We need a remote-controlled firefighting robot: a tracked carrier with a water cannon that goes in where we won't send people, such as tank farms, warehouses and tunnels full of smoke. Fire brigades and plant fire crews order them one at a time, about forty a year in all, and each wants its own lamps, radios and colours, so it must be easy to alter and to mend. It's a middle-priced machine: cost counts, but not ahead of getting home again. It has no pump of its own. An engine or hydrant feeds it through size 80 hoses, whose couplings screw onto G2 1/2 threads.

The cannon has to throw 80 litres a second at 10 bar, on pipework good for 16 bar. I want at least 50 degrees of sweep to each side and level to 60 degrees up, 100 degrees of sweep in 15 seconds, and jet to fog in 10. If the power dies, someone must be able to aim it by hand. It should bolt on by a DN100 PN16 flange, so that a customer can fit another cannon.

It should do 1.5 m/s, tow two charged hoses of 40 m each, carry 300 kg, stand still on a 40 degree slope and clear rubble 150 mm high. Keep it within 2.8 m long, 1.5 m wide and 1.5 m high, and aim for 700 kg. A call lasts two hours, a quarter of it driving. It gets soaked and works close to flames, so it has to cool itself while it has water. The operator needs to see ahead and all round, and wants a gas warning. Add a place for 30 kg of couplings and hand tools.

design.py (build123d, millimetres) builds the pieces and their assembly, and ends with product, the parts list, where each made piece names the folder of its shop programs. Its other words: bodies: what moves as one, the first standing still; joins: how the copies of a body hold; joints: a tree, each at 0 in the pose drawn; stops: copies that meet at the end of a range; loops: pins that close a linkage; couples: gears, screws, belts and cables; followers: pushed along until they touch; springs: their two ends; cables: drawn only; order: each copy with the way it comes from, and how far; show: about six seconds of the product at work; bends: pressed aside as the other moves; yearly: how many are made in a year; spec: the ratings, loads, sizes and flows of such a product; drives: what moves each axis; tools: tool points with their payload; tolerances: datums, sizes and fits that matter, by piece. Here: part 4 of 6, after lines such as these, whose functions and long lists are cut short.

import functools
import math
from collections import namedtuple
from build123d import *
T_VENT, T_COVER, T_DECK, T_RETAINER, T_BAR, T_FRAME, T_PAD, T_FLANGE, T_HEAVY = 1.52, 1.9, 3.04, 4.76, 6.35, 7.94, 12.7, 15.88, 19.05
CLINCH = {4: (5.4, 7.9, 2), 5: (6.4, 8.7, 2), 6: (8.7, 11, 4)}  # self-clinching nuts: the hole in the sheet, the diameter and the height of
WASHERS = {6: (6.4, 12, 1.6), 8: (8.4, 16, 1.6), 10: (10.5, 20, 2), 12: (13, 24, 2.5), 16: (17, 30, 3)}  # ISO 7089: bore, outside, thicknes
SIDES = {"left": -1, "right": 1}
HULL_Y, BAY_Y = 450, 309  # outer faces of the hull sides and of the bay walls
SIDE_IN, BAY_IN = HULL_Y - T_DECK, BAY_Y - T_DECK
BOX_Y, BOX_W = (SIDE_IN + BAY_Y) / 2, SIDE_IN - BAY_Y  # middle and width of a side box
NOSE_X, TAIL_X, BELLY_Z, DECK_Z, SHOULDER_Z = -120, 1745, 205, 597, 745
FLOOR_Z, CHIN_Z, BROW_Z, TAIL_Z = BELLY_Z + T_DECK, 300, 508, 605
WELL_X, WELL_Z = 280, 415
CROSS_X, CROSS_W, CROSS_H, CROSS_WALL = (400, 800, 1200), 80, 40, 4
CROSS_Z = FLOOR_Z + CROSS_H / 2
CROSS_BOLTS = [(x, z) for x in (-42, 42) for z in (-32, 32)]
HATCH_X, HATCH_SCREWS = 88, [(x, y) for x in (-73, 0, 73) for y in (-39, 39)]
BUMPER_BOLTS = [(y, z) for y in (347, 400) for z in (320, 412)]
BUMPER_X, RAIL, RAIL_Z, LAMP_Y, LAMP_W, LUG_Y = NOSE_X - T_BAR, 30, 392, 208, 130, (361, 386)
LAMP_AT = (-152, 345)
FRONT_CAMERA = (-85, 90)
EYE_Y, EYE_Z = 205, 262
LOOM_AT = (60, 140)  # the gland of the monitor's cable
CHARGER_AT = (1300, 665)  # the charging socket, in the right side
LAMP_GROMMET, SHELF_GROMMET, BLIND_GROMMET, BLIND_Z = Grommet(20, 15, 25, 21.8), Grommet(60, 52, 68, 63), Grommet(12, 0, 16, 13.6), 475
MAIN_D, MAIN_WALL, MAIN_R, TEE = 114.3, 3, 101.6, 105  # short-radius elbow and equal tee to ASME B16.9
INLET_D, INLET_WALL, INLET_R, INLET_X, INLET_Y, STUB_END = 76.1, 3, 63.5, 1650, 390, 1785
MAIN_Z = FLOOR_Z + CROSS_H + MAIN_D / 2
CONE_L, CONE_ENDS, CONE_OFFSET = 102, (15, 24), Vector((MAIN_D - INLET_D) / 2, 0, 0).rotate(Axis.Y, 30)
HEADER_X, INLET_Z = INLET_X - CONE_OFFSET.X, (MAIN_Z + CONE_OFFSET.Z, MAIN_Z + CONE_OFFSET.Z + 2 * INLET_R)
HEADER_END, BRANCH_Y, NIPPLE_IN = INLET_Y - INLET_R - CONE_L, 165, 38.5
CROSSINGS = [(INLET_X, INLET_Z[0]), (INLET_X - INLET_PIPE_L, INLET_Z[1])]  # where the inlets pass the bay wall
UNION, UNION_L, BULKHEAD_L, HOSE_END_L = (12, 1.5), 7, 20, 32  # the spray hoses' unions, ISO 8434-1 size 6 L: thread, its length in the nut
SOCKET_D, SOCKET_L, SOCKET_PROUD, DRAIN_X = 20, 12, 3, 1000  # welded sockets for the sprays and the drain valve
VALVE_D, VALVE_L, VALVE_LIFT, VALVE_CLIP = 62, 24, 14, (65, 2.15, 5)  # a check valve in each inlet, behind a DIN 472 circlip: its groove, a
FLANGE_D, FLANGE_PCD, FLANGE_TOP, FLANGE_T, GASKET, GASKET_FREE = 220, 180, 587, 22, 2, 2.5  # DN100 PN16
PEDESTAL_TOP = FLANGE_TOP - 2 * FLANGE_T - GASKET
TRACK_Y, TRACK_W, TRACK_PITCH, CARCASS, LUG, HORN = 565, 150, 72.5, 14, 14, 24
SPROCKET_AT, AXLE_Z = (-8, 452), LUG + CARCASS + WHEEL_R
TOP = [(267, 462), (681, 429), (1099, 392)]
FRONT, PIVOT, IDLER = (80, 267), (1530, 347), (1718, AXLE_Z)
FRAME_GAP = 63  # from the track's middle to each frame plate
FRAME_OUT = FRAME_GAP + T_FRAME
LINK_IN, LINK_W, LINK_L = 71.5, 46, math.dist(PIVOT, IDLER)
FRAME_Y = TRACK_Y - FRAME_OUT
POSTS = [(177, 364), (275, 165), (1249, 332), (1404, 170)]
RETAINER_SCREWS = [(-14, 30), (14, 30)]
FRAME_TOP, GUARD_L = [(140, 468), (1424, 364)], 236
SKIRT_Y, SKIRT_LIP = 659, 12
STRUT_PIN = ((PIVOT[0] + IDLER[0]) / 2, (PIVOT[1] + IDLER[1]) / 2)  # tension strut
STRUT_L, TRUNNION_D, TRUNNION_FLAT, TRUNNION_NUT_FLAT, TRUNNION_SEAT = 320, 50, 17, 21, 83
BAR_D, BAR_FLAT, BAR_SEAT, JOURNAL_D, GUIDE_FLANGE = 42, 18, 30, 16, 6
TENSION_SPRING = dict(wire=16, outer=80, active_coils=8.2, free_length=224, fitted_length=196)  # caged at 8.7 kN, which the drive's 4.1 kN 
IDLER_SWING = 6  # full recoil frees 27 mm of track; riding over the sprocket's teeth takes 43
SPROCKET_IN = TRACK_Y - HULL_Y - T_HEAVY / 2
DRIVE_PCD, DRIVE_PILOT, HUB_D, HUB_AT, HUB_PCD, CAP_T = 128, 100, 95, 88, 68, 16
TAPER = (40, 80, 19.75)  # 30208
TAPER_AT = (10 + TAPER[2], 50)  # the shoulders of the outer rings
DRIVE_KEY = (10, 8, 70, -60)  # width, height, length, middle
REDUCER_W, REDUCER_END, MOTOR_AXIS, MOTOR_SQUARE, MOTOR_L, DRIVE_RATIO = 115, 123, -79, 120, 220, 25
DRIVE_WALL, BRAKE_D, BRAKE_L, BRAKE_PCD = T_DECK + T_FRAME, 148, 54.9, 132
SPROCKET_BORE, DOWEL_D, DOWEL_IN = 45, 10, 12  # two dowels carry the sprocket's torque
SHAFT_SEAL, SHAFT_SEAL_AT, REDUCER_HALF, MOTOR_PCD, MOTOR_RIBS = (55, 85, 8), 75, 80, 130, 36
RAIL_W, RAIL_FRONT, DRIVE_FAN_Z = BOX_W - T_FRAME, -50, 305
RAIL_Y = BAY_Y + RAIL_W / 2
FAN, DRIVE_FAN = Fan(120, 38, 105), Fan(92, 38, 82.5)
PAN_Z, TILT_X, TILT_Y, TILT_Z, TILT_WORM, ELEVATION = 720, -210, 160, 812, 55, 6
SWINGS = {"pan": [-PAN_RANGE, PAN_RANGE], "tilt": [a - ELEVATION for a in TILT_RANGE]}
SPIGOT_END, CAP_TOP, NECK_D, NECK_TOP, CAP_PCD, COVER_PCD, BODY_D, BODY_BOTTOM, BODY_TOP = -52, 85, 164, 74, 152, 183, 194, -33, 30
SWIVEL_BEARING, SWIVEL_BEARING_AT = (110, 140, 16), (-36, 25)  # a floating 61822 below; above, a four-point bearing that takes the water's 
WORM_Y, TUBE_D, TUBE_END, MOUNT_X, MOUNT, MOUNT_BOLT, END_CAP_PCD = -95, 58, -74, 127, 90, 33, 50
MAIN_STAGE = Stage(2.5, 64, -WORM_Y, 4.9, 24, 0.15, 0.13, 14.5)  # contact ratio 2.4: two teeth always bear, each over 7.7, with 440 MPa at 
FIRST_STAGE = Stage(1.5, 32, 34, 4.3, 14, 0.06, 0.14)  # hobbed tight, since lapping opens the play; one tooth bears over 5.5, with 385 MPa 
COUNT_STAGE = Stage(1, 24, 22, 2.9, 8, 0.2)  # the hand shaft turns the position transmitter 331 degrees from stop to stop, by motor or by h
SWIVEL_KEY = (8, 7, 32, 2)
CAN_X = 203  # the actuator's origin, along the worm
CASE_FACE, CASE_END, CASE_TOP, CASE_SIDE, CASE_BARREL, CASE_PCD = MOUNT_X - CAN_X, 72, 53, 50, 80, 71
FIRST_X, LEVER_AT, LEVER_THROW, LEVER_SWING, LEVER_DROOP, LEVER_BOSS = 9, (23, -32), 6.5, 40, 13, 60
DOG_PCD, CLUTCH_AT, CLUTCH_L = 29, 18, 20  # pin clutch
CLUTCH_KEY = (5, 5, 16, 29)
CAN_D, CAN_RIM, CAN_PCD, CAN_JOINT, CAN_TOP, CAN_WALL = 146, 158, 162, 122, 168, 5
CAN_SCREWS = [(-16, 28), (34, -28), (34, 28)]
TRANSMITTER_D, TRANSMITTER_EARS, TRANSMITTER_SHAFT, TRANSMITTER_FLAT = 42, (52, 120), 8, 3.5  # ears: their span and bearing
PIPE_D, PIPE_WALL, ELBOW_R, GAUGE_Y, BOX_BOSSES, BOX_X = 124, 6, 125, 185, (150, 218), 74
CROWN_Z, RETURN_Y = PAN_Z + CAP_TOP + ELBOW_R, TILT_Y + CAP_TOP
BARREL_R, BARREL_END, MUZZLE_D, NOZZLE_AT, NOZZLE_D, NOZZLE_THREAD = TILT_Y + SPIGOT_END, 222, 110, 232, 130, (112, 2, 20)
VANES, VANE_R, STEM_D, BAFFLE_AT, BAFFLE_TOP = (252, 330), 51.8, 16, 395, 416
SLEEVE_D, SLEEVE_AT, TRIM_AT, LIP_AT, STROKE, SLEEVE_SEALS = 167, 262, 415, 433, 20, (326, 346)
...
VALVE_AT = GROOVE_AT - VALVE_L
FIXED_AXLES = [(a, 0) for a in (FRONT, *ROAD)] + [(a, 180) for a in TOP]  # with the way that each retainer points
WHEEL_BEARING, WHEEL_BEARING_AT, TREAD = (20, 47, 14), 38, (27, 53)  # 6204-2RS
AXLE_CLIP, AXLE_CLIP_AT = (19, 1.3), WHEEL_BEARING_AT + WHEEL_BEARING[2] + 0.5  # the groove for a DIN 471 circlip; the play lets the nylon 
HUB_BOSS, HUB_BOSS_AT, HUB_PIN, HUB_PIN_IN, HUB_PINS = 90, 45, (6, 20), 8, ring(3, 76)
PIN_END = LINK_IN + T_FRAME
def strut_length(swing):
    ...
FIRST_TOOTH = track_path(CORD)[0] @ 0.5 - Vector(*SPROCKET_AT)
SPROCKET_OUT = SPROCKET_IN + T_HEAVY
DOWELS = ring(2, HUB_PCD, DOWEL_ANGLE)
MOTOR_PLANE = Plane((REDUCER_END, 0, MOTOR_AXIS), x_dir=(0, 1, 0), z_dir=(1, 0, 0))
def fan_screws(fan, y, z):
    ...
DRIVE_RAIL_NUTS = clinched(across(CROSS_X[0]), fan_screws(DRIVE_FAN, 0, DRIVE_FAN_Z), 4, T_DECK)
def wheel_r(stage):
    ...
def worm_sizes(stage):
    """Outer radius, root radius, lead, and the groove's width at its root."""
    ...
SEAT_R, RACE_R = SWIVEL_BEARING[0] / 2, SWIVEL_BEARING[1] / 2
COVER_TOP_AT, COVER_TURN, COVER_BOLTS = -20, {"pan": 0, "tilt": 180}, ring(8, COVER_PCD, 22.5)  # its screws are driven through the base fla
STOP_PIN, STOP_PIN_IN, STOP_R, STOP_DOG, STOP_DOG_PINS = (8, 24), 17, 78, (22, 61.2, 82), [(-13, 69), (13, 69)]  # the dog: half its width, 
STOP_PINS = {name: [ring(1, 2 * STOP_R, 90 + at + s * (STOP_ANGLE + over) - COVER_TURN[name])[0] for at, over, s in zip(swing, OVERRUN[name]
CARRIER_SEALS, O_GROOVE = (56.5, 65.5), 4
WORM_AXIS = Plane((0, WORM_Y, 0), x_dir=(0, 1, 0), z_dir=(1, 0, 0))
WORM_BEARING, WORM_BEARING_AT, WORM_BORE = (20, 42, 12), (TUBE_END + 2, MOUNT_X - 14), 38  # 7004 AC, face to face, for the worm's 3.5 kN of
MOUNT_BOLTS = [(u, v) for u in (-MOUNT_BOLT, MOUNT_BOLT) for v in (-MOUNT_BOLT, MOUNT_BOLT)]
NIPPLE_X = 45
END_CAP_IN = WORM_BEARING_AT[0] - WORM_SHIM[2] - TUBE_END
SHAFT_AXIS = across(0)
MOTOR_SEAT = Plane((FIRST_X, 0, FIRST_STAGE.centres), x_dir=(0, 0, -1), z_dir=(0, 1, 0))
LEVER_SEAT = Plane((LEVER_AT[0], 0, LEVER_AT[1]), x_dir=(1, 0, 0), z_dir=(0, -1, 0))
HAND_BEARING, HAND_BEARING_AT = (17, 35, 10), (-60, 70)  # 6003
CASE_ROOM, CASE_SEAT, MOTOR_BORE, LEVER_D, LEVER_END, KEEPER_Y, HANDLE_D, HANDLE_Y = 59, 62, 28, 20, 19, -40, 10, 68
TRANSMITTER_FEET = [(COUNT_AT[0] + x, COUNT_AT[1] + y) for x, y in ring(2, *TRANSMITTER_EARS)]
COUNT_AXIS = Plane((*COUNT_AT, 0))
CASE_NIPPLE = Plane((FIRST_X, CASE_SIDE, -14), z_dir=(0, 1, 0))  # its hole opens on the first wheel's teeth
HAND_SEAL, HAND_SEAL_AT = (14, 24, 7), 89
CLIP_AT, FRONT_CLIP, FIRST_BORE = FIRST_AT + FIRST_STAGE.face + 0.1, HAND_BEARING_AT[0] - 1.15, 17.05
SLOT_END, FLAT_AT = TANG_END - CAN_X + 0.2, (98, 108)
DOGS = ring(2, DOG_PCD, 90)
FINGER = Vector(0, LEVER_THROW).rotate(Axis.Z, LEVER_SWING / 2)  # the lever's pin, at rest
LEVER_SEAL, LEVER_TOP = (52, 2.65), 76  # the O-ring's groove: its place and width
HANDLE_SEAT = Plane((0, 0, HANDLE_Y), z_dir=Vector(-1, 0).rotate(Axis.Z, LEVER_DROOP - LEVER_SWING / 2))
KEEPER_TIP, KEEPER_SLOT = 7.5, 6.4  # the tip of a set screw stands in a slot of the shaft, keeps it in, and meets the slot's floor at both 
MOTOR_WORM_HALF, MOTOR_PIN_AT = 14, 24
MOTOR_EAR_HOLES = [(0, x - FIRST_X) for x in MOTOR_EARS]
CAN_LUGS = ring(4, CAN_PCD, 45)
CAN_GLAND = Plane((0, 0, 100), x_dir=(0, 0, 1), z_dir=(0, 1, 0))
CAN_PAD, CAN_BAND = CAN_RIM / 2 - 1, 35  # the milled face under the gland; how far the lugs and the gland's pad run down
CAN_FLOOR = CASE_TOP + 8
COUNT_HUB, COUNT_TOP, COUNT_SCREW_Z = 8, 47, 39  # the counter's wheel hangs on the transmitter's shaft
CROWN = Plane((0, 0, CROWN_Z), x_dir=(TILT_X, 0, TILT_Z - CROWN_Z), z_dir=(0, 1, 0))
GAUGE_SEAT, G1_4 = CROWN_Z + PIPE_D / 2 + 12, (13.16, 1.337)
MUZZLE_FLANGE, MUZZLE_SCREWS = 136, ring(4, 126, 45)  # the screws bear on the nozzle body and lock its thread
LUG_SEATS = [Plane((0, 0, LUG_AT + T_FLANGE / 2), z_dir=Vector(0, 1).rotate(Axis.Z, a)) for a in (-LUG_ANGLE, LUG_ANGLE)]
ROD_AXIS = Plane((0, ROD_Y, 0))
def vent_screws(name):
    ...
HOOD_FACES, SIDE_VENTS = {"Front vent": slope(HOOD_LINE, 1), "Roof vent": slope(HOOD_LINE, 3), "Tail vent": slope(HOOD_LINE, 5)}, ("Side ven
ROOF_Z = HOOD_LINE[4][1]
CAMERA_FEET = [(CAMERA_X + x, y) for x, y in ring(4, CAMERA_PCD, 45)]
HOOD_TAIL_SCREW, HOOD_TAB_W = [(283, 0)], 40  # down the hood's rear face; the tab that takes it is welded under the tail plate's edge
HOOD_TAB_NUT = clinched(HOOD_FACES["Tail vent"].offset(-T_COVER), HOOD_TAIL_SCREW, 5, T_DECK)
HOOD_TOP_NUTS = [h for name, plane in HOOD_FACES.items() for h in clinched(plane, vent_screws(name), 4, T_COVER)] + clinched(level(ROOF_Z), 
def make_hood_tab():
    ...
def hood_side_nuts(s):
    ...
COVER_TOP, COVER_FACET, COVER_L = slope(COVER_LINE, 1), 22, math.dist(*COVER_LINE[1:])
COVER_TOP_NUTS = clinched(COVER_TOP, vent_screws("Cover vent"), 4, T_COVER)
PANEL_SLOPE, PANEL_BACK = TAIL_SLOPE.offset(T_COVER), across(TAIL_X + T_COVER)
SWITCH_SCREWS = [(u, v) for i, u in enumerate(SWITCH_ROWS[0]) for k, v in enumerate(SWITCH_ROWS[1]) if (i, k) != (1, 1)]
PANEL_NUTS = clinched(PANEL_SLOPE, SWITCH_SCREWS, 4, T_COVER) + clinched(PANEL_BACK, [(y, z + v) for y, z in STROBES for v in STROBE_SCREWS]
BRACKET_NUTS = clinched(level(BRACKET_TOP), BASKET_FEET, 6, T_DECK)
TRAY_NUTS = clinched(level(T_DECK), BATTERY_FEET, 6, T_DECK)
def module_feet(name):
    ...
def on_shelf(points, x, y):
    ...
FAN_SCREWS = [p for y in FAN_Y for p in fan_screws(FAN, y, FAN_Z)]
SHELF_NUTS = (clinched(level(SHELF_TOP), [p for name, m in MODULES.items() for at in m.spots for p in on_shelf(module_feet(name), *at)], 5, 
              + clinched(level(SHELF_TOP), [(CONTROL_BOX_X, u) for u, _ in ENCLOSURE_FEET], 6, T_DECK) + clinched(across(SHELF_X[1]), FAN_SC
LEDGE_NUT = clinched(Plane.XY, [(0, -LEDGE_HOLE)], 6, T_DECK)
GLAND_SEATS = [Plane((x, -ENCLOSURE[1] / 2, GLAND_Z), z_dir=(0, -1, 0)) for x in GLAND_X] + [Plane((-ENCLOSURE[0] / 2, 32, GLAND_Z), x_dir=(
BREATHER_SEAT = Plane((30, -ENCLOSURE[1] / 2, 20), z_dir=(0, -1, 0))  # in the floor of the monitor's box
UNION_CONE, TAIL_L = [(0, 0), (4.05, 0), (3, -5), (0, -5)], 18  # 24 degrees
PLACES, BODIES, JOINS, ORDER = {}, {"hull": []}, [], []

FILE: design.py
JOINTS, COUPLES, DRIVES, STOPS, LOOPS, SPRINGS, FOLLOWERS, BENDS = [], [], [], [], [], [], [], []
X, Y, Z = Vector(1, 0, 0), Vector(0, 1, 0), Vector(0, 0, 1)
SCREWS = {"Cap screw": "ISO4762", "Button screw": "ISO7380", "Hex bolt": "ISO4017", "Set screw": "ISO4026"}


def numbers(vector):
    return [round(v, 4) for v in Vector(vector)]


def point(frame, *at):
    return numbers((frame * Pos(*at)).position)


def direction(frame, way):
    return numbers((frame * Pos(way)).position - frame.position)


def radially(at):
    return [at.normalized() * 80]


def aside(way, at, distance=80):
    """A move along the way, to the side on which the place lies."""
    return way * math.copysign(distance, at.dot(way))


class Bench:
    """The steps that build one group, or the product; places and ways are given in its frame."""

    def __init__(self, name=None, frame=Location(), body="hull"):
        self.name, self.frame, self.body, self.steps = name, frame, body, [] if name else ORDER

    def copy(self, piece, place=Location(), body=None):
        PLACES.setdefault(piece, []).append(self.frame * place)
        name = f"{piece}-{len(PLACES[piece])}"
        BODIES.setdefault(body or self.body, []).append(name)
        return name

    def step(self, names, way=None, travel=300, **more):
        self.steps.append({"put": names, **({"from": direction(self.frame, Vector(way).normalized()), "travel": travel} if way is not None else {}), **more})
        return names

    def put(self, piece, place=Location(), way=None, travel=300, body=None, **joins):
        name = self.step([self.copy(piece, place, body)], way, travel)[0]
        JOINS.extend([name, other, how] for how, others in joins.items() for other in ([others] if isinstance(others, str) else others))
        return name

    def put_all(self, piece, places, way, travel, body=None):
        return self.step([self.copy(piece, place, body) for place in places], way, travel)

    def screws(self, piece, plane, points, body=None, onward=None, washer=None):
        """Screws or nuts whose bearing faces lie in the plane. Where the way straight out is barred, onward gives the further moves from each one's place."""
        plane = Plane(plane) if isinstance(plane, Location) else plane
        if washer:
            self.screws(f"Washer M{washer}", plane, points, body, onward)
            plane = plane.offset(WASHERS[washer][2])
        length = int(piece.rpartition("x")[2]) if piece.rpartition(" ")[0] in SCREWS else 25
        places = [plane.location * Pos(*p[:2]) for p in points]
        if not onward:
            return self.put_all(piece, places, plane.z_dir, length + 3, body)
        for place in places:
            self.step([self.copy(piece, place, body)], path=[direction(self.frame, way) for way in (plane.z_dir * (length + 1), *onward(place.position - plane.origin))])

    def bearing(self, piece, place, way, travel, inner, outer):
        return self.step([self.copy(piece + " inner ring", place, inner), self.copy(piece + " outer ring", place, outer)], way, travel)

    def seal(self, piece, place, body=None):
        return self.step([self.copy(piece, place, body)], in_place="opened")

    def clinch(self, sheet, holes, place=Location()):
        """Presses self-clinching nuts into the back of a sheet."""
        faces = {}
        for h in holes:
            size = next(size for size, (hole, *_) in CLINCH.items() if hole == h.d)
            faces.setdefault((size, *direction(place, h.along)), []).append(place * spot(h.at + h.along * h.depth, h.along))
        for (size, *way), places in faces.items():
            JOINS.extend([nut, sheet, "press"] for nut in self.put_all(f"Clinch nut M{size}", places, way, 3))
        return sheet

    def sheet(self, piece, place, nuts, way, travel=300, **joins):
        """Puts a sheet that has been given its nuts, whose holes are given where they then lie."""
        group = Bench(f"{piece} {len(PLACES.get(piece, [])) + 1} with nuts")
        name = group.clinch(group.put(piece, place, **joins), nuts)
        self.take(group, way, travel)
        return name

    def sockets(self, pipe, holes, place):
        """Welds a socket into each hole of a pipe; returns the frames of their faces."""
        faces = [place * spot(h.at - h.along * SOCKET_PROUD, -h.along) for h in holes]
        for face in faces:
            self.put("Socket", face, direction(face, Z), 20, weld=pipe)
        return faces

    def take(self, group, way=None, travel=300, **more):
        ORDER.append({"group": group.name, "steps": group.steps})
        self.step(["@" + group.name], way, travel, **more)


def hinge(name, on, frame, way=Z, **more):
    JOINTS.append({"name": name, "type": "hinge", "on": on, "moves": name, "at": point(frame), "axis": direction(frame, way), **more})


def slide(name, on, frame, way, travel, **more):
    JOINTS.append({"name": name, "type": "slide", "on": on, "moves": name, "at": point(frame), "axis": direction(frame, way), "range": travel, **more})


def flipped(z):
    return Pos(0, 0, z) * Rot(180, 0, 0)


def wall(y, s):
    """The plane at y that faces the side s; x and z are given to it by on_wall."""
    return Plane((0, y, 0), x_dir=(1, 0, 0), z_dir=(0, s, 0))


def on_wall(points, s):
    return [(p[0], -s * p[1]) for p in points]


def moved(holes, place):
    return [h._replace(at=Vector(point(place, *h.at)), along=Vector(direction(place, h.along))) for h in holes]


def build_pipework(robot, belly, cross):
    """All butt seams are welded on the bench, where they lie open all round; the bay walls are threaded on before the outer elbows."""
    run, along = Bench("pipework"), spot((MAIN_R, 0, MAIN_Z), X, Z)
    main = run.put("Main pipe", along, weld=cross)
    taps = run.sockets(main, MAIN_HOLES, along)
    pedestal = run.put("Pedestal", Pos(0, 0, MAIN_Z + MAIN_R), Z, weld=run.put("Main elbow", spot((MAIN_R, 0, MAIN_Z), -X, Z), -X, weld=main))
    tee = run.put("Tee", Pos(HEADER_X, 0, MAIN_Z), X, weld=main)
    bays, stubs, up, (x, z) = [], [], BRANCH.normalized(), CROSSINGS[1]
    for s in SIDES.values():
        out, fork = Y * s, Vector(HEADER_X, s * BRANCH_Y, MAIN_Z)
        header = run.put("Header", spot((HEADER_X, s * TEE, MAIN_Z), out, up), out, weld=tee)
        nipple = run.put("Nipple", spot(fork + up * NIPPLE_IN, up), up, weld=header)
        bend = run.put("Inlet elbow", spot(fork + BRANCH - up * INLET_R, up, out), up, weld=nipple)
        pipes = [run.put("Pipe reducer", spot((HEADER_X, s * HEADER_END, MAIN_Z), out, CONE_OFFSET), out, weld=header), run.put("Inlet pipe", spot((x, s * (BRANCH_Y + INLET_R), z), out), out, weld=bend)]
        nuts = clinched(wall(s * BAY_Y, s), on_wall(HOOD_SCREWS + COVER_SCREWS, s), 5, T_DECK)
        bays.append(run.sheet("Bay wall", Pos(0, s * (BAY_Y - T_DECK / 2) + T_DECK / 2, 0), nuts, out, weld=[belly, *pipes]))
        low, high = (run.put("Inlet elbow", spot((u, s * (INLET_Y - INLET_R), v), out, X), out, weld=pipe) for (u, v), pipe in zip(CROSSINGS, pipes))
        straight = run.put("Inlet pipe", spot((x + INLET_R, s * INLET_Y, z), X), X, weld=high)
        stubs.append([run.put("Inlet stub", spot((INLET_X + INLET_R, s * INLET_Y, v), X), X, weld=pipe) for v, pipe in zip(INLET_Z, (low, straight))])
    robot.take(run, Z)
    return taps, pedestal, bays, stubs


def build_hull(robot):
    belly = robot.put("Belly")
    cross = [robot.put("Cross member", Pos(x, 0, CROSS_Z), Z, weld=belly) for x in CROSS_X]
    (*tails, drain), pedestal, bays, inlets = build_pipework(robot, belly, cross)
    for (name, s), bay, stubs in zip(SIDES.items(), bays, inlets):
        rail = Pos(0, s * RAIL_Y, 0)
        robot.sheet("Drive rail", rail, moved(DRIVE_RAIL_NUTS, rail), Y * s, weld=[bay, cross[0]])
        for x in LEDGE_X:
            ledge = spot((x, s * BAY_IN, SHELF_Z), Z, X * s)
            robot.sheet("Ledge", ledge, moved(LEDGE_NUT, ledge), -Y * s, 100, weld=bay)
        nose, flank = Bench(f"{name} nose"), Bench(f"{name} side")
        strip = nose.clinch(nose.put(f"Nose strip {name}", Pos(0, s * BOX_Y, 0), weld=bay), HATCH_NUTS, Pos(0, s * BOX_Y, 0))
        nose.put("Bumper pad", spot((NOSE_X + T_DECK, s * BUMPER_MIDDLE[0], BUMPER_MIDDLE[1]), X, Y), X, 60, weld=strip)
        robot.take(nose, Z, 500)
        shoulder = robot.put(f"Shoulder strip {name}", Location(), X, 900, weld=[bay, *stubs])
        outer = flank.put(f"Hull side {name}", Pos(0, s * (HULL_Y - T_DECK / 2) + T_DECK / 2, 0), weld=[belly, *cross, strip, shoulder])
        flank.put("Doubler", Pos(0, s * (SIDE_IN - T_FRAME / 2) + T_FRAME / 2, 0), -Y * s, 20, weld=[outer, strip, belly])
        for x, z in (BASKET_BOLTS + BRACKET_BOLTS) * (s < 0):
            flank.put("Weld nut", spot((x, -SIDE_IN, z), Y, X), Y, 20, weld=outer)
        if s < 0:
            flank.put("Basket rail", Location(), -Y, 40, weld=outer)
        robot.take(flank, Y * s)
        robot.put("Aerial block", Pos(AERIAL_AT[0], s * AERIAL_AT[1], SHOULDER_Z), Z, weld=shoulder)
        for x, member in zip(CROSS_X, cross):
            robot.put("Cross flange", spot((x, s * (FRAME_Y - T_PAD), CROSS_Z), Y * s, X), Y * s, weld=member)
        tray = Pos(BATTERY_AT[0], s * BATTERY_AT[1], FLOOR_Z + CROSS_H)
        robot.sheet("Battery tray", tray, moved(TRAY_NUTS, tray), Z, 600, weld=cross[1:])
    robot.sheet("Well", Location(), WELL_NUTS, Z, 400, weld=[*bays, pedestal])
    sprays = robot.sockets(pedestal, PEDESTAL_HOLES, Pos(0, 0, MAIN_Z + MAIN_R))
    robot.put("Pedestal flange", Pos(0, 0, PEDESTAL_TOP), Z, weld=pedestal)
    tail = Bench("tail")
    back = tail.clinch(tail.put("Tail plate", weld=[*bays, belly]), TAIL_NUTS)
    tail.put("Tow beam", Location(), -X, 60, weld=back)
    tail.sheet("Hood tab", Location(), HOOD_TAB_NUT, -TAIL_SLOPE.z_dir, 60, weld=back)
    robot.take(tail, X)
    return tails, drain, sprays


CHARGER = spot((CHARGER_AT[0], HULL_Y, CHARGER_AT[1]), Y, X)
TAIL_SPRAYS = {s: spot((TAIL_X, s * INLET_Y, TAIL_SPRAY_Z), X) for s in SIDES.values()}
COVER_SPRAYS = {s: spot((SPRAY_AT[0], s * (BAY_Y + T_COVER), SPRAY_AT[1]), Y * s, X) for s in SIDES.values()}

def build_valve(robot, name, stub):
    """An inlet without a hose stays shut."""
    inlet = Bench(frame=stub)
    body, disc = inlet.step([inlet.copy("Check valve body", Pos(0, 0, VALVE_AT)), inlet.copy("Check valve disc", Pos(0, 0, VALVE_AT), name)], Z, 60)
    JOINS.append([body, f"Inlet stub-{len(PLACES['Check valve body'])}", "press"])  # it is pushed in on its own O-ring, which is not drawn
    inlet.put("Valve circlip", Pos(0, 0, GROOVE_AT + 0.05), Z, 15)
    slide(name, "hull", stub * Pos(0, 0, VALVE_AT), -Z, [0, VALVE_LIFT], holds_by="load")
    STOPS.extend({"joint": name, "at": at, "between": [disc, body]} for at in (0, VALVE_LIFT))


INLETS = {f"{name} {row} valve": spot((INLET_X + INLET_R, s * INLET_Y, z), X) for name, s in SIDES.items() for row, z in zip(("lower", "upper"), INLET_Z)}


def build_fittings(robot, tails, drain, sprays):
    for name, stub in INLETS.items():
        build_valve(robot, name, stub)
    robot.put_all("Hose tail", tails, Z, 15)
    robot.put_all("Hose end", [tail * Pos(0, 0, TAIL_L) for tail in tails], Z, 15)
    robot.put("Drain valve", drain, -Z, 60)
    robot.put_all("Spray nozzle", sprays, -X, 15)
    for s in SIDES.values():
        robot.put("Tail nozzle", TAIL_SPRAYS[s], X, 25)
        for piece, depth in (("Spray nut", T_DECK), ("Hose end", BULKHEAD_L)):
            robot.step([robot.copy(piece, TAIL_SPRAYS[s] * flipped(-depth))], path=[[-50, 0, 0], [0, -s * 200, 0], [300, 0, 0]])
        robot.put("Aerial grommet", Pos(AERIAL_AT[0], s * AERIAL_AT[1]) * flipped(SHOULDER_Z - T_DECK), -Z, 15)
        robot.put("Lamp grommet", spot((NOSE_X, s * LAMP_Y, LAMP_AT[1]), -X), -X, 15)
        robot.put("Blind grommet", spot((NOSE_X, s * BOX_Y, BLIND_Z), -X), -X, 15)
    for parts, at in ((("Gas sensor base", "Gas sensor head"), GAS_AT), (("Beacon base", "Beacon dome"), BEACON_AT)):
        robot.step([robot.copy(part, Pos(*at, SHOULDER_Z)) for part in parts], Z, 20)
        robot.step([robot.copy("Nut M16x1", Pos(*at) * flipped(SHOULDER_Z - T_DECK))], path=[[0, 0, -65], [0, 200, 0], [0, 0, 300]])
    for s in SIDES.values():
        foot = Pos(AERIAL_AT[0], s * AERIAL_AT[1], SHOULDER_Z + AERIAL_BLOCK[1])
        robot.put("Aerial", foot, Z, 20)
        robot.step([robot.copy("Nut M16x1", foot * flipped(-AERIAL_BLOCK[2]))], path=[[0, 0, -20], [-70, 0, 0], [0, 0, 300]])
    robot.put("Charging socket", CHARGER, Y, 60)
    robot.step([robot.copy("Panel nut", CHARGER * flipped(-T_DECK))], path=[[0, -250, 0], [0, 0, 300]])
    robot.put_all("Towing eye", [spot((TAIL_X, s * EYE_Y, EYE_Z), X, Z) for s in SIDES.values()], X, 30)
    robot.put("Gland M25", Pos(*LOOM_AT, WELL_Z), Z, 15)
    robot.step([robot.copy("Gland nut", Pos(*LOOM_AT) * flipped(WELL_Z - T_DECK))], path=[[0, 0, -30], [340, 0, 0], [0, 0, 400]])
    robot.screws("Hex bolt M6x12", level(WELL_Z), [SPARE_FOOT], washer=6)
    bumper = Bench("bumper")
    base = bumper.put("Bumper")
    bumper.put("Bumper rail", Pos(BUMPER_X - RAIL / 2, 0, RAIL_Z + RAIL / 2), -X, weld=base)
    bumper.put("Winch plate", Pos(BUMPER_X, 0, RAIL_Z), -X, weld=base)
    for s in SIDES.values():
        bumper.put("Lamp hood", Pos(BUMPER_X, s * LAMP_Y, RAIL_Z), -X, weld=base)
        for y in LUG_Y:
            bumper.put("Tow lug", Pos(BUMPER_X, s * y, BUMPER_MIDDLE[1]), -X, weld=base)
    for s in SIDES.values():
        bumper.put("Headlamp", Pos(LAMP_AT[0], s * LAMP_Y, LAMP_AT[1]), -X, 150)
        for t in SIDES.values():
            bumper.screws("Hex bolt M6x10", spot((LAMP_AT[0], s * LAMP_Y + t * (LAMP_W / 2 + T_COVER), LAMP_AT[1]), Y * t), [(0, 0)])
    robot.take(bumper, -X)
    robot.screws("Hex bolt M10x25", spot((BUMPER_X, 0, 0), -X, -Y), [(s * y, z) for s in SIDES.values() for y, z in BUMPER_BOLTS], washer=10)


def build_drive(robot, name, s):
    drive, rotor = f"{name} drive", f"{name} rotor"
    frame = spot((SPROCKET_AT[0], s * HULL_Y, SPROCKET_AT[1]), Y * s, X)
    turning, motor = frame.inverse() * spot(frame.position, Y * s, (FIRST_TOOTH.X, 0, FIRST_TOOTH.Y)), MOTOR_PLANE.location
    robot.step([robot.copy("Drive fan", across(CROSS_X[0]).location * Pos(s * RAIL_Y, DRIVE_FAN_Z))], path=[[60, 0, 0], [0, 0, 150], [0, -s * 200, 0], [0, 0, 400]])
    robot.screws("Cap screw M4x45", across(CROSS_X[0] + DRIVE_FAN.depth), fan_screws(DRIVE_FAN, s * RAIL_Y, DRIVE_FAN_Z), onward=lambda at: [Z * 150, Y * -200 * s, Z * 400])
    unit = Bench(f"{name} drive unit", frame)
    _, output, quill = unit.step([unit.copy("Reducer case"), unit.copy("Reducer output", turning, drive), unit.copy("Reducer input", motor, rotor)])
    pair = unit.step([unit.copy("Track motor stator", motor), unit.copy("Track motor rotor", motor, rotor)], X, 100)
    unit.screws("Cap screw M8x25", MOTOR_PLANE.offset(12), ring(4, MOTOR_PCD, 45), onward=lambda at: [X * MOTOR_L])
    unit.step([unit.copy("Brake body", motor * Pos(0, 0, MOTOR_L)), unit.copy("Brake disc", motor * Pos(0, 0, MOTOR_L), rotor)], X, 100)
    unit.screws("Cap screw M6x65", MOTOR_PLANE.offset(MOTOR_L + BRAKE_L), ring(3, BRAKE_PCD, 90))
    robot.take(unit, path=[[0, -s, 0], [385, 0, 0], [0, -s * 210, 0], [0, 0, 500]])
    cartridge, spindle = Bench(f"{name} cartridge", frame), Bench(f"{name} spindle", frame, drive)
    shaft = spindle.put("Drive shaft", turning)
    for at in DOWELS:
        spindle.put("Dowel", turning * Pos(*at, SPROCKET_IN - DOWEL_IN + 0.5), Z, 20, press=shaft)
    housing = cartridge.put("Drive housing")
    cartridge.bearing("Taper bearing", Pos(0, 0, TAPER_AT[1]), Z, 60, drive, "hull")
    cartridge.put("Shaft seal", Pos(0, 0, SHAFT_SEAL_AT), Z, 20, press=housing)
    cartridge.take(spindle, Z, 200)
    cartridge.bearing("Taper bearing", flipped(TAPER_AT[0]), -Z, 200, drive, "hull")
    cartridge.put("Shaft nut", Pos(0, 0, TAPER_AT[0] - TAPER[2] - 9), -Z, 150, drive)
    cartridge.put("Drive key", turning * keyseat(DRIVE_KEY, 35)[0].location * across(0).location.inverse(), direction(turning, X), 80, drive)
    robot.take(cartridge, Y * s)
    outside = Bench(frame=frame)
    outside.screws("Cap screw M10x40", level(12), ring(6, DRIVE_PCD, 30))
    sprocket = outside.put("Sprocket", turning * Pos(0, 0, SPROCKET_IN), Z, 100, drive)
    outside.put("Sprocket cap", turning * Pos(0, 0, SPROCKET_OUT), Z, 100, drive)
    outside.screws("Cap screw M10x50", turning * Pos(0, 0, SPROCKET_OUT + CAP_T), ring(6, HUB_PCD), drive, washer=10)
    robot.put("Hatch", Pos(HATCH_X, s * BOX_Y, DECK_Z), Z, 50)
    robot.screws("Cap screw M6x12", Pos(HATCH_X, s * BOX_Y, DECK_Z + T_DECK), HATCH_SCREWS, washer=6)
    hinge(drive, "hull", Pos(frame.position), -Y)
    hinge(rotor, "hull", frame * motor)
    COUPLES.append({"follows": rotor, "drive": drive, "ratio": DRIVE_RATIO * s, "between": [quill, output], "unit": True})
    DRIVES.append({"joint": drive, "by": pair, "rated": 215, "peak": 430, "speed": 840, "brake": True})  # 3.5 kW at 3500 rpm, 25:1, 90%: 1.5 m/s
    return sprocket


def build_wheel(name, s, at, axle, carrier, sprocket, track):
    frame = spot((at[0], s * TRACK_Y, at[1]), Y * s, X)
    wheel = Bench(name + " set", frame, name)
    roller, ends = wheel.put("Roller"), ((Location(), Z), (flipped(0), -Z))
    for end, way in ends:
        pinned = Bench(f"{name} {'outer' if way is Z else 'inner'} hub", frame * end, name)
        hub = pinned.put("Wheel hub", press=roller)
        JOINS.extend([pin, hub, "press"] for pin in pinned.put_all("Hub pin", [Pos(*at, HUB_BOSS_AT + HUB_PIN_IN - HUB_PIN[1]) for at in HUB_PINS], -Z, 12))
        wheel.take(pinned, way, 40)
        _, race = wheel.bearing("Wheel bearing", end * Pos(0, 0, WHEEL_BEARING_AT), way, 80, carrier, name)
        JOINS.append([race, hub, "press"])
        if way is Z:
            wheel.put(axle, Location(), -Z, 180, carrier)
    for end, _ in ends:
        wheel.seal("Axle circlip", end * Pos(0, 0, AXLE_CLIP_AT + 0.05), carrier)
    hinge(name, carrier, Pos(frame.position), -Y)
    COUPLES.append({"follows": name, "drive": f"{name.split()[0]} drive", "between": [roller, sprocket], "belt": track})  # the sprocket's teeth mesh with the track; the wheels only roll on it
    return wheel, roller


def build_strut(name, s):
    """A recoil spring, caged on a rod between two nuts, holds the idler arm back. Both nuts are run along the rod to tension the track; the spring gives way when a stone is caught in it."""
    bolt, pivot, frame = f"{name} tension rod", f"{name} trunnion", spot((STRUT_PIN[0], s * TRACK_Y, STRUT_PIN[1]), X, -Z)
    seat, fitted = TRUNNION_FLAT + T_BAR - STRUT_L, TENSION_SPRING["fitted_length"]
    strut = Bench(f"{name} strut", frame, bolt)
    strut.put("Strut bar", spot((0, 0, 0), Y, -Z))
    strut.put("Tension rod", Pos(0, 0, 10), -Z, 40)
    strut.put("Nut M16 thin", flipped(-BAR_FLAT), -Z, 380)
    strut.put("Lock nut M16", Pos(0, 0, seat + fitted + GUIDE_FLANGE), -Z, 320)
    bump = strut.put("Spring guide", Pos(0, 0, seat + fitted), -Z, 300)
    spring = strut.put("Tension spring", Pos(0, 0, seat), -Z, 300, pivot)
    washer = strut.put("Spring seat", Pos(0, 0, seat - T_BAR), -Z, 120, pivot)
    trunnion = strut.put("Trunnion", spot((0, 0, -STRUT_L), Y, Z), -Z, 120, pivot)
    end = strut.put("Lock nut M16", flipped(-STRUT_L - TRUNNION_NUT_FLAT), -Z, 70)
    hinge(pivot, "hull", frame * Pos(0, 0, -STRUT_L), Y, range=[-6, 6])
    slide(bolt, pivot, frame * Pos(0, 0, -STRUT_L), Z, [strut_length(-IDLER_SWING) - STRUT_L, 0])
    LOOPS.append({"between": [bolt, f"{name} arm"], "at": point(frame), "axis": [0, 1, 0]})
    SPRINGS.append({"copy": spring, "from": [pivot, point(frame, 0, 0, seat)], "to": [bolt, point(frame, 0, 0, seat + fitted)]})
    STOPS.extend({"joint": f"{name} arm", "at": at, "between": pair} for at, pair in ((-IDLER_SWING, [bump, washer]), (0, [end, trunnion])))
    return strut


def build_running_gear(robot, name, s, sprocket):
    arm, out, track = f"{name} arm", Y * s, robot.copy("Track", Pos(0, s * TRACK_Y, 0))
    y_at = lambda offset: s * (TRACK_Y + offset)
    on = lambda p, offset, way=out, x=X: spot((p[0], y_at(offset), p[1]), way, x)
    gear = Bench(f"{name} track frame")

    def retain(at, offset, toward, body):
        place = on(at, offset, x=toward.cross(out))
        gear.put("Retainer", place, out, 40, body)
        gear.screws("Cap screw M6x12", place * Pos(0, 0, T_RETAINER), RETAINER_SCREWS, body, washer=6)
        gear.screws("Lock nut M12", on(at, offset + T_RETAINER), [(0, 0)], body, washer=12)
        gear.screws("Lock nut M12", on(at, -offset, -out), [(0, 0)], body)

    inner = gear.put("Inner frame plate", Pos(0, y_at(-FRAME_GAP - T_FRAME / 2) + T_FRAME / 2, 0))
    for (a, _), (b, _) in zip(TOP, [*TOP[1:], (TOP[-1][0] + 410, 0)]):
        x = (a + b) / 2
        gear.put("Guard", slope(FRAME_TOP, 0).location * Pos((x - FRAME_TOP[0][0]), y_at(-0.25) - 0.25, -3), out, weld=inner)
    for p in POSTS[:-1]:
        gear.put("Post", on(p, 0), out, weld=inner)
    gear.put("Strut post", on(POSTS[-1], 0, x=Z), out, weld=inner)
    gear.put("Pivot bush", on(PIVOT, -FRAME_GAP, -out), -out, 30, press=inner)
    for k, (at, _) in enumerate(FIXED_AXLES):
        gear.take(build_wheel(f"{name} wheel {k + 1}", s, at, "Axle", "hull", sprocket, track)[0], out)
    gear.take(build_wheel(f"{name} pivot wheel", s, PIVOT, "Arm axle", arm, sprocket, track)[0], out)
    gear.take(build_strut(name, s), path=[[0, s * 10, 0], [0, 0, 4], [0, s * 300, 0]])  # lifted over the post's shoulder
    outer = gear.put("Outer frame plate", Pos(0, y_at(FRAME_GAP + T_FRAME / 2) + T_FRAME / 2, 0), out, 100)
    gear.put("Pivot bush", on(PIVOT, FRAME_GAP), out, 50, press=outer)
    for at, angle in FIXED_AXLES:
        retain(at, FRAME_OUT, -Z if angle else Z, "hull")
    down = Vector(IDLER[0] - PIVOT[0], 0, IDLER[1] - PIVOT[1]).normalized()
    gear.put("Idler link", on(PIVOT, -LINK_IN, -out, down), -out, 60, arm)
    idler, roller = build_wheel(f"{name} idler", s, IDLER, "Arm axle", arm, sprocket, track)
    gear.take(idler, out)
    gear.put("Idler link", on(PIVOT, LINK_IN, out, down), out, 60, arm)
    retain(PIVOT, PIN_END, down, arm)
    retain(IDLER, PIN_END, -down, arm)
    robot.take(gear, out)
    robot.put_all("Cap screw M10x20", [on((x + u, CROSS_Z + v), -FRAME_GAP) for x in CROSS_X for u, v in CROSS_BOLTS], out, 180)
    robot.step([track], in_place="wound")  # an endless loop, levered on while the tension nuts are run back and the arm folded forward
    robot.put(f"Skirt {name}", Pos(0, s * SKIRT_Y, 0), out, 100)
    robot.screws("Cap screw M8x16", wall(s * (SKIRT_Y + T_COVER), s), on_wall(POSTS, s), washer=8)
    hinge(arm, "hull", on(PIVOT, 0, -Y), range=[-IDLER_SWING, 0])
    BENDS.append([track, roller])
    return track


def build_box(bench, frame, board, end=("Gland M25",)):
    """A sealed enclosure with its board, glands, breather and lid."""
    up = direction(frame, Z)
    bench.put("Enclosure", frame, up, 100)
    bench.put_all("Bonded seal", [frame * Pos(*at, 3) for at in ENCLOSURE_FEET], up, 70)
    bench.screws("Button screw M6x12", frame * Pos(0, 0, 4), ENCLOSURE_FEET)
    bench.put(board, frame * Pos(0, 0, BOARD_Z), up, 100)
    bench.screws("Cap screw M3x8", frame * Pos(0, 0, BOARD_Z + BOARD[2]), BOARD_SCREWS)
    for seat, pieces in [(BREATHER_SEAT, ["Breather"]), *((seat, ["Gland M25"]) for seat in GLAND_SEATS[:-1]), (GLAND_SEATS[-1], end)]:
        bench.step([bench.copy(piece, frame * seat.location) for piece in pieces], direction(frame, seat.z_dir), 12)
    bench.put("Enclosure lid", frame * Pos(0, 0, ENCLOSURE[2]), up, 50)
    bench.screws("Cap screw M4x25", frame * Pos(0, 0, ENCLOSURE[2] + LID - 4), LID_SCREWS)


CONTROL_BOX, MONITOR_BOX = spot((CONTROL_BOX_X, 0, SHELF_TOP), Z, Y), spot((BOX_X, sum(BOX_BOSSES) / 2, CROWN_Z), X, Y)
PACKS = {s: Pos(BATTERY_AT[0], s * BATTERY_AT[1], FLOOR_Z + CROSS_H + T_DECK) for s in SIDES.values()}


def in_wall(k, y, z):
    """A place on the outer face of the shelf's front (0) or rear (1) wall."""
    return spot((SHELF_X[k], y, z), X if k else -X, Y)


def build_electrics(robot):
    for place in PACKS.values():
        robot.put("Battery", place, Z, 600)
        robot.screws("Cap screw M6x12", place * Pos(0, 0, 4), BATTERY_FEET)
    rack = Bench("electrics")
    rack.clinch(rack.put("Shelf"), SHELF_NUTS)
    for place in [Pos(*at, SHELF_TOP) for at in FLOOR_GROMMETS] + [in_wall(*at) for at in WALL_GROMMETS]:
        rack.put("Shelf grommet", place, direction(place, Z), 15)
    for kind, *at in PLUGS.values():
        rack.put(kind, in_wall(*at), direction(in_wall(*at), Z), 20)
        rack.put(PLUG_KINDS[kind][1], in_wall(*at) * flipped(-T_DECK), direction(in_wall(*at), -Z), 20)
    for name, module in MODULES.items():
        for at in module.spots:
            rack.put(name, Pos(*at, SHELF_TOP), Z, 200)
            rack.screws("Cap screw M5x10", level(SHELF_TOP + 4), on_shelf(module_feet(name), *at))
    build_box(rack, CONTROL_BOX, "Control board")
    rack.put_all("Fan", [across(SHELF_X[1]).location * Pos(y, FAN_Z) for y in FAN_Y], X, 60)
    rack.screws("Cap screw M4x45", across(SHELF_X[1] + FAN.depth), FAN_SCREWS)
    robot.take(rack, Z, 400)
    robot.screws("Cap screw M6x12", level(SHELF_TOP), SHELF_SCREWS, washer=6)
    robot.put("Drip roof", Location(), Z, 300)
    robot.screws("Button screw M5x8", level(LIP_Z + T_VENT), DRIP_SCREWS)


def fit_vent(bench, name, plane):
    bench.put(name, plane.location, plane.z_dir, 30)
    bench.screws("Button screw M4x8", plane.offset(T_VENT), vent_screws(name))


CAMERA = Pos(CAMERA_X, 0, ROOF_Z)


def build_covers(robot):
    panel = Bench("tail panel")
    panel.clinch(panel.put("Tail panel"), PANEL_NUTS)
    panel.put("Switch plate", PANEL_SLOPE.location, PANEL_SLOPE.z_dir, 30)
    panel.screws("Button screw M4x8", PANEL_SLOPE.offset(T_VENT), SWITCH_SCREWS)
    for name, at in SWITCHES.items():
        panel.put(name, PANEL_SLOPE.location * Pos(*at, T_VENT), PANEL_SLOPE.z_dir, 60)
        panel.put("Panel nut", PANEL_SLOPE.location * Pos(*at) * flipped(0), -PANEL_SLOPE.z_dir, 50)
    for piece, way in (("Isolator", -1), ("Panel nut", 1), ("Isolator key", 1)):
        panel.put(piece, PANEL_SLOPE.location * Pos(*ISOLATOR_AT), PANEL_SLOPE.z_dir * way, 50)
    panel.put_all("Strobe", [PANEL_BACK.location * Pos(*at) for at in STROBES], X, 30)
    panel.screws("Cap screw M4x10", PANEL_BACK.offset(6), [(y, z + v) for y, z in STROBES for v in STROBE_SCREWS])
    robot.take(panel, (2, 0, 1), 200)
    for plane, points in PANEL_SCREWS:
        robot.screws("Button screw M5x8", plane.offset(T_COVER), points)
    hood, cover = Bench("hood"), Bench("front cover")
    hood_top, cover_top = hood.clinch(hood.put("Hood top"), HOOD_TOP_NUTS), cover.clinch(cover.put("Cover top"), COVER_TOP_NUTS)
    for name, s in SIDES.items():
        hood.sheet(f"Hood side {name}", Location(), hood_side_nuts(s), Y * s, 200, weld=hood_top)
        cover.put(f"Cover side {name}", Location(), Y * s, 200, weld=cover_top)
    for s in SIDES.values():
        for name in SIDE_VENTS:
            hood.put(name, side(s * (BAY_Y + T_COVER + T_VENT / 2) + T_VENT / 2).location, Y * s, 30)
            hood.screws("Button screw M4x8", wall(s * (BAY_Y + T_COVER + T_VENT), s), on_wall(vent_screws(name), s))
        cover.put("Spray head", COVER_SPRAYS[s], Y * s, 25)
        for piece, depth in (("Spray nut", T_COVER), ("Hose end", BULKHEAD_L)):
            cover.put(piece, COVER_SPRAYS[s] * flipped(-depth), -Y * s, 25)
    for name, plane in HOOD_FACES.items():
        fit_vent(hood, name, plane)
    fit_vent(cover, "Cover vent", COVER_TOP)
    head = CAMERA * Pos(0, 0, CAMERA_TILT)
    base, yoke, ball, _ = hood.step([hood.copy("Camera base", CAMERA), hood.copy("Camera yoke", CAMERA, "camera pan"), hood.copy("Camera head", head, "camera tilt"), hood.copy("Camera lens", head * spot((0, 0, -6), -X), "camera tilt")], Z, 50)
    hood.screws("Button screw M4x8", level(ROOF_Z + 4), CAMERA_FEET)
    hood.put("Gland M16", Pos(*CAMERA_GLAND, ROOF_Z), Z, 12)
    hood.put("Gland nut M16", Pos(*CAMERA_GLAND) * flipped(ROOF_Z - T_COVER), -Z, 12)
    hood.put("Whip aerial", Pos(*WHIP_AT, ROOF_Z), Z, 30, magnet=hood_top)
    hinge("camera pan", "hull", head, range=[-180, 180])
    hinge("camera tilt", "camera pan", head, Y, range=[-15, 90])
    DRIVES.extend([{"joint": "camera pan", "by": [base, yoke], "rated": 2, "peak": 3, "speed": 60}, {"joint": "camera tilt", "by": [yoke, ball], "rated": 1.5, "peak": 2.2, "speed": 40}])
    for group, screws in ((hood, HOOD_SCREWS), (cover, COVER_SCREWS)):
        robot.take(group, Z, 500)
        for s in SIDES.values():
            robot.screws("Button screw M5x8", wall(s * (BAY_Y + T_COVER), s), on_wall(screws, s))
    robot.screws("Button screw M5x8", HOOD_FACES["Tail vent"], HOOD_TAIL_SCREW)


def build_basket(robot):
    bracket, basket = Bench("basket bracket"), Bench("basket")
    ledge = bracket.clinch(bracket.put("Basket bracket"), BRACKET_NUTS)
    for x in GUSSET_X:
        bracket.put("Gusset", Pos(x, 0, 0), -Y, 200, weld=ledge)
    robot.take(bracket, -Y)
    robot.screws("Cap screw M8x16", side(-HULL_Y - T_DECK), BRACKET_BOLTS, washer=8)
    basket.put("Basket wall", Location(), Z, 200, weld=basket.put("Basket floor"))
    robot.take(basket, -Y)
    robot.screws("Button screw M6x10", level(BASKET_Z), BASKET_FEET)
    for x, z in BASKET_BOLTS:
        robot.put("Basket spacer", side(-HULL_Y).location * Pos(x, z), X, BASKET_RAIL[1] + 20 - x)
    robot.screws("Hex bolt M8x40", side(BASKET_Y - T_COVER), BASKET_BOLTS)

def build_actuator(bench, name, roll, worm):
    """Motor, first worm stage, hand clutch and switch can, on the swivel that the bench holds."""
    shaft, rotor, clutch, lever, free = (f"{name} {part}" for part in ("worm", "rotor", "clutch", "lever", "first wheel"))
    case, axis = bench.frame * Pos(CAN_X, WORM_Y, 0) * Rot(roll, 0, 0), bench.frame * Pos(CAN_X, 0, 0) * WORM_AXIS.location
    unit, inside, dogs, motor, handle = Bench(f"{name} actuator", case, "pan"), Bench(f"{name} hand shaft", axis, shaft), Bench(f"{name} dogs", axis, clutch), Bench(f"{name} motor", case * MOTOR_SEAT.location, rotor), Bench(f"{name} handle", case * LEVER_SEAT.location * Rot(0, 0, LEVER_SWING / 2), lever)
    along = case.inverse() * axis
    spindle = inside.put("Hand shaft")
    wheel = inside.put("First wheel", Pos(0, 0, FIRST_X), Z, 140, free)
    inside.seal("Circlip", Pos(0, 0, CLIP_AT))
    inside.put("Clutch key", keyseat(CLUTCH_KEY, 17)[0].location * across(0).location.inverse(), X, 40)
    sleeve = dogs.put("Clutch", Pos(0, 0, CLUTCH_AT))
    pins = [dogs.put("Dog pin", Pos(*p, CLIP_AT - 4), -Z, 30, press=sleeve) for p in DOGS]
    inside.take(dogs, Z, 130)
    spring = inside.put("Clutch spring", Pos(0, 0, CLUTCH_AT + CLUTCH_L), Z, 100)
    inside.bearing("Hand bearing", Pos(0, 0, HAND_BEARING_AT[1]), Z, 60, shaft, "pan")
    unit.put("Gear case")
    unit.put("Grease nipple", CASE_NIPPLE.location, Y, 12)
    unit.take(inside, X, 200)
    unit.bearing("Hand bearing", along * Pos(0, 0, HAND_BEARING_AT[0]), -X, 40, shaft, "pan")
    unit.seal("Circlip", along * Pos(0, 0, FRONT_CLIP + 0.05), shaft)
    cap = unit.put("Case cap", SHAFT_AXIS.location, X, 70)
    unit.put("Hand shaft seal", along * Pos(0, 0, HAND_SEAL_AT), X, 50, press=cap)
    unit.screws("Cap screw M4x16", across(80), ring(4, CASE_PCD, 45))
    unit.put("Handwheel", along, X, 40, shaft)
    unit.screws("Set screw M6x8", along * across(14).location, [(0, sum(FLAT_AT) / 2)], shaft)
    stem = handle.put("Lever shaft")
    finger = handle.put("Lever pin", Pos(0, LEVER_THROW, LEVER_END - 17), -Z, 30, press=stem)
    handle.put("Lever handle", HANDLE_SEAT.location, HANDLE_SEAT.z_dir, 30, press=stem)
    handle.seal("Lever O-ring", Pos(0, 0, LEVER_SEAL[0] + LEVER_SEAL[1] / 2))
    unit.take(handle, -Y, 80)
    keeper, = unit.screws("Set screw M6x10", under(LEVER_AT[1] - KEEPER_TIP - 10), [(LEVER_AT[0], -KEEPER_Y)])
    pair = motor.step([motor.copy("Monitor motor", body="pan"), motor.copy("Monitor motor rotor")])
    pinion = motor.put("Motor worm", Location(), -Z, 60)
    motor.put("Motor pin", across(-8).location * Pos(0, MOTOR_PIN_AT), X, 30, press=pinion)
    unit.take(motor, Y, 80, lead=worm_sizes(FIRST_STAGE)[2], at=point(motor.frame))  # lapped in with its wheel, washed and greased
    unit.screws("Hex bolt M6x16", MOTOR_SEAT.offset(CASE_SIDE + 8), MOTOR_EAR_HOLES, onward=radially)
    unit.put("Switch can", Location(), Z, 50)
    unit.screws("Cap screw M5x16", level(CAN_FLOOR), CAN_SCREWS)
    counter, meshed = Bench(f"{name} transmitter", case * COUNT_AXIS.location, f"{name} counter"), Rot(0, 0, -(180 + roll) / COUNT_STAGE.teeth)
    counter.step([counter.copy("Position transmitter", body="pan"), counter.copy("Transmitter shaft", meshed)])
    follower = counter.put("Counter wheel", meshed, -Z, 30)
    counter.screws("Set screw M4x5", meshed * across(TRANSMITTER_FLAT + 5).location, [(0, COUNT_SCREW_Z)])
    unit.take(counter, Z, 130, lead=2 * math.pi * wheel_r(COUNT_STAGE) / math.tan(math.radians(COUNT_STAGE.helix)), at=point(counter.frame))
    unit.screws("Cap screw M4x20", level(CAN_FLOOR + 4), TRANSMITTER_FEET)
    unit.put("Gland M16", CAN_GLAND.offset(CAN_PAD).location, Y, 12)
    unit.seal("Lid O-ring", Pos(0, 0, CAN_JOINT - 0.9))
    unit.put("Can lid", Location(), Z, 50)
    unit.screws("Cap screw M6x25", level(CAN_JOINT + 12), CAN_LUGS)
    bench.take(unit, X, 60)
    down = -Z.rotate(Axis.X, roll)
    bench.screws("Hex bolt M8x25", WORM_AXIS.offset(MOUNT_X + 12), MOUNT_BOLTS, "pan", lambda at: [down * 80 if at.dot(down) > 0 else aside(X.cross(down), at)])
    hinge(rotor, "pan", motor.frame)
    hinge(counter.body, "pan", counter.frame * Pos(0, 0, CAN_FLOOR))
    COUPLES.append({"follows": counter.body, "drive": shaft, "ratio": 1 / COUNT_STAGE.teeth, "between": [follower, spindle]})
    hinge(lever, "pan", handle.frame * Pos(0, 0, LEVER_BOSS), -Z, range=[0, LEVER_SWING], holds_by="hand")
    slide(clutch, shaft, axis * Pos(0, 0, CLUTCH_AT), Z, [0, -2 * FINGER.X])
    STOPS.extend({"joint": lever, "at": at, "between": [stem, keeper]} for at in (0, LEVER_SWING))
    FOLLOWERS.append({"joint": clutch, "between": [sleeve, finger], "toward": -1})
    SPRINGS.append({"copy": spring, "from": [shaft, point(axis, 0, 0, HAND_BEARING_AT[1])], "to": [clutch, point(axis, 0, 0, CLUTCH_AT + CLUTCH_L)]})
    hinge(free, "pan", axis * Pos(0, 0, FIRST_X))
    COUPLES.extend([{"follows": free, "drive": shaft, "ratio": 1, "between": [wheel, pins[0]]}, {"follows": rotor, "drive": free, "ratio": FIRST_STAGE.teeth, "between": [pinion, wheel]}])
    DRIVES.append({"joint": name, "by": pair, "rated": 180, "peak": 280, "speed": 9, "brake": True})  # 0.38 N m x 2048 x 23%; there is no brake, but both worms lock themselves
    return case


def build_swivel(bench, name, spigot_body, sense):
    """All that goes on a welded spigot; the housing belongs to the gooseneck."""
    shaft, along = f"{name} worm", WORM_AXIS.location
    bench.seal("Dust ring", Pos(0, 0, -40.7), spigot_body)
    lid, gear, turn = Bench(f"{name} cover", bench.frame, "pan"), Bench(f"{name} wheel", bench.frame, spigot_body), Rot(0, 0, COVER_TURN[name])
    cover = lid.put("Swivel cover", turn)
    for at in STOP_PINS[name]:
        lid.put("Stop pin", turn * Pos(*at, COVER_TOP_AT - STOP_PIN_IN), Z, 30, press=cover)
    bench.take(lid, Z, 150)
    bench.bearing("Swivel bearing", Pos(0, 0, SWIVEL_BEARING_AT[0]), Z, 150, spigot_body, "pan")
    bench.put("Swivel key", keyseat(SWIVEL_KEY, 2 * SEAT_R)[0].location * across(0).location.inverse(), X, 80, spigot_body)
    wheel, below = gear.put("Worm wheel"), Pos(0, 0, -MAIN_STAGE.face / 2 - T_BAR)
    dog = gear.put("Stop dog", below, -Z, 30)
    for at in STOP_DOG_PINS:
        gear.put("Stop pin", below * Pos(*at), -Z, 30, press=[wheel, dog])
    bench.take(gear, Z, 120)
    bench.put("Swivel housing", Location(), Z, 150, "pan")
    bench.screws("Button screw M5x16", under(-40), COVER_BOLTS, "pan", (lambda at: [Z * -6, *radially(at)]) if name == "tilt" else None)  # the housing still turns freely, which brings each screw out from behind the barrel
    bench.bearing("Four-point bearing", Pos(0, 0, SWIVEL_BEARING_AT[1]), Z, 80, spigot_body, "pan")
    bench.put("Ring nut", Location(), Z, 60, spigot_body)
    carrier = Bench(f"{name} seals", bench.frame, "pan")
    carrier.put("Seal carrier")
    for z in CARRIER_SEALS:
        carrier.seal("Swivel O-ring", Pos(0, 0, z + O_GROOVE / 2))
    carrier.seal("Cap O-ring", Pos(0, 0, NECK_TOP - 0.9))
    bench.take(carrier, Z, 60)
    worm = bench.step([bench.copy("Worm", along, shaft)], X, 220, lead=worm_sizes(MAIN_STAGE)[2], at=point(bench.frame * along))[0]  # lapped in with its wheel, washed and greased
    for z, way in zip(WORM_BEARING_AT, (-X, X)):
        bench.bearing("Worm bearing", along * Pos(0, 0, z), way, 40, shaft, "pan")
    bench.put("Grease nipple", spot((NIPPLE_X, WORM_Y - TUBE_D / 2, 0), -Y), -Y, 12, "pan")
    hinge(shaft, "pan", bench.frame * along)
    COUPLES.append({"follows": shaft, "drive": name, "ratio": sense * MAIN_STAGE.teeth, "between": [worm, wheel]})
    return worm


def build_worm_cap(bench):
    """With the gear case against the far bearing, the worm's end play is measured and shimmed."""
    bench.put("Worm shim", WORM_AXIS.offset(TUBE_END + END_CAP_IN).location, -X, 30, "pan")
    bench.put("Worm cap", WORM_AXIS.offset(TUBE_END).location, -X, 30, "pan")
    bench.screws("Cap screw M4x12", spot((TUBE_END - 6, WORM_Y, 0), -X, -Y), ring(3, END_CAP_PCD), "pan")


PAN = Pos(0, 0, PAN_Z)
TILT = spot((TILT_X, TILT_Y, TILT_Z), Y, Vector(1, 0, 0).rotate(Axis.Y, -TILT_WORM))
AIM = Vector(-1, 0, 0).rotate(Axis.Y, ELEVATION)
BARREL, JET = spot((TILT_X, 0, TILT_Z), Y.cross(AIM), AIM), spot((TILT_X, 0, TILT_Z), AIM, AIM.cross(Y))
CASES = {}


def build_nozzle(bench):
    guide, sleeve = Bench("jet guide", JET, "tilt"), Bench("sleeve", JET, "nozzle")
    stem = guide.put("Stem")
    for angle in range(45, 360, 90):
        guide.put("Vane", Rot(0, 0, angle), X.rotate(Axis.Z, angle), 60, weld=stem)
    case, rod_copy = bench.step([bench.copy("Nozzle actuator"), bench.copy("Nozzle rod", ROD_AXIS.location, "nozzle")], Y, 100)
    bench.screws("Cap screw M8x20", spot((0, SADDLE_Y + 8, SADDLE_AT + T_HEAVY / 2), Y, X), [(x, 0) for x in (-SADDLE_SCREW, SADDLE_SCREW)])
    bench.seal("Muzzle O-ring", Pos(0, 0, NOZZLE_AT + 1.2))
    bench.take(guide, Z, 100)
    bench.put("Nozzle body", Location(), Z, 220)
    bench.screws("Cap screw M4x12", under(NOZZLE_AT - 12), MUZZLE_SCREWS, onward=lambda at: [aside(X, at, 200)])
    bench.put("Baffle", Location(), Z, 60)
    bench.screws("Baffle nut", level(BAFFLE_TOP), [(0, 0)])
    for z in SLEEVE_SEALS:
        bench.seal("Sleeve O-ring", Pos(0, 0, z + O_GROOVE / 2))
    sleeve.put("Trim ring", Location(), Z, 40, press=sleeve.put("Nozzle sleeve"))
    sleeve.put("Sleeve lug", Location(), Y, 40)
    for seat in LUG_SEATS:
        sleeve.screws("Cap screw M6x16", seat.offset(SLEEVE_D / 2 + LUG_FOOT), [(0, 0)])
    bench.take(sleeve, Z, 200)
    bench.screws("Lock nut M10", level(LUG_AT + T_FLANGE), [(0, ROD_Y)], "nozzle")
    slide("nozzle", "tilt", JET * Pos(0, 0, SLEEVE_SEALS[0]), Z, [-STROKE, STROKE])
    STOPS.extend({"joint": "nozzle", "at": at, "between": [rod_copy, case]} for at in (-STROKE, STROKE))
    DRIVES.append({"joint": "nozzle", "by": [case, rod_copy], "rated": 2500, "peak": 3000, "speed": 6, "brake": True})  # there is no brake, but the actuator's screw locks itself


def build_monitor(robot):
    hinge("pan", "hull", PAN, range=SWINGS["pan"])
    hinge("tilt", "pan", TILT, range=SWINGS["tilt"])
    # The seats of spigots and swivel caps are cut after these welds; only the muzzle is welded on later, since with it the barrel does not swing in the lathe
    base, barrel, neck = Bench("monitor base", PAN), Bench("barrel", TILT, "tilt"), Bench("gooseneck", body="pan")
    riser = base.put("Riser", Pos(0, 0, FLANGE_TOP - PAN_Z), Z, 50, weld=base.put("Base flange", Pos(0, 0, FLANGE_TOP - FLANGE_T - PAN_Z)))
    base.put("Spigot", Location(), Z, 50, weld=riser)
    pipe = barrel.put("Barrel", TILT.inverse() * BARREL, -Z, 50, weld=barrel.put("Spigot"))
    for piece, place, way in (("Saddle", JET * Pos(0, 0, SADDLE_AT), Y), ("Muzzle", JET, Z)):
        barrel.put(piece, TILT.inverse() * place, direction(TILT.inverse() * JET, way), 80, weld=pipe)
    elbow = neck.put("Gooseneck elbow", Location(), Z, 50, weld=neck.put("Swivel cap", PAN))
    neck.put("Swivel cap", TILT, -Y, 30, weld=neck.put("Return bend", CROWN.offset(RETURN_Y).location, Y, 50, weld=elbow))
    for bench, name, spigot_body, sense, roll in ((base, "pan", "hull", 1, 0), (barrel, "tilt", "tilt", -1, 90)):
        CASES[name] = build_actuator(bench, name, roll, build_swivel(bench, name, spigot_body, sense))
        build_worm_cap(bench)
    neck.take(barrel, -Y, 30)
    neck.screws("Hex bolt M6x25", TILT * Pos(0, 0, CAP_TOP), ring(8, CAP_PCD, 22.5), onward=lambda at: [aside(CROWN.y_dir, at)])
    build_box(neck, MONITOR_BOX, "Monitor board", ("Conduit elbow", "Conduit insert"))
    robot.put("Flange gasket", Pos(0, 0, PEDESTAL_TOP + FLANGE_T + (GASKET - GASKET_FREE) / 2), Z, 100)
    robot.take(base, Z, 400)
    from_front = lambda at: [aside(Y, at, 140 - abs(at.Y)), X * -400]
    robot.screws("Hex bolt M16x70", level(FLANGE_TOP), ring(8, FLANGE_PCD, 22.5), onward=from_front, washer=16)
    robot.screws("Lock nut M16", under(PEDESTAL_TOP), ring(8, FLANGE_PCD, 22.5), onward=from_front)
    robot.take(neck, Z, 400)
    robot.screws("Hex bolt M6x25", level(PAN_Z + CAP_TOP), ring(8, CAP_PCD, 22.5), "pan", lambda at: [aside(X, at, 90 - abs(at.X)), Y * -300])
    robot.put("Pressure gauge", Pos(0, GAUGE_Y, GAUGE_SEAT), Z, 20, "pan")
    build_nozzle(Bench(frame=JET, body="tilt"))
    robot.step([robot.copy("Front camera", Pos(*FRONT_CAMERA, WELL_Z))], path=[[-16, 0, 0], [0, 0, 10], [-300, 0, 0]])
    robot.screws("Hex bolt M6x12", spot((*FRONT_CAMERA, WELL_Z + 5), Z, X), [(0, y - FRONT_CAMERA[1]) for _, y in FRONT_CAMERA_FEET], onward=lambda at: [Z * 4, X * -300])


def build_robot():
    robot = Bench()
    build_fittings(robot, *build_hull(robot))
    sprockets = [build_drive(robot, name, s) for name, s in SIDES.items()]
    tracks = [build_running_gear(robot, name, s, sprocket) for (name, s), sprocket in zip(SIDES.items(), sprockets)]
    build_electrics(robot)
    build_covers(robot)
    build_basket(robot)
    build_monitor(robot)
    return tracks


TRACKS = build_robot()


def copies(name, piece):
    return [place * piece for place in PLACES[name]]


if __name__ == "__main__":
    assembly = Compound(children=[
        *copies("Belly", make_belly()),  # Belly
        *copies("Hull side left", make_hull_side(-1)),  # Hull side left
        *copies("Hull side right", make_hull_side(1)),  # Hull side right
        *copies("Bay wall", make_bay_wall()),  # Bay wall
        *copies("Nose strip left", make_nose_strip(-1)),  # Nose strip left
        *copies("Nose strip right", make_nose_strip(1)),  # Nose strip right
        *copies("Shoulder strip left", make_shoulder_strip(-1)),  # Shoulder strip left
        *copies("Shoulder strip right", make_shoulder_strip(1)),  # Shoulder strip right
        *copies("Well", make_well()),  # Well
        *copies("Tail plate", make_tail_plate()),  # Tail plate
        *copies("Hood tab", make_hood_tab()),  # Hood tab
        *copies("Doubler", make_doubler()),  # Doubler
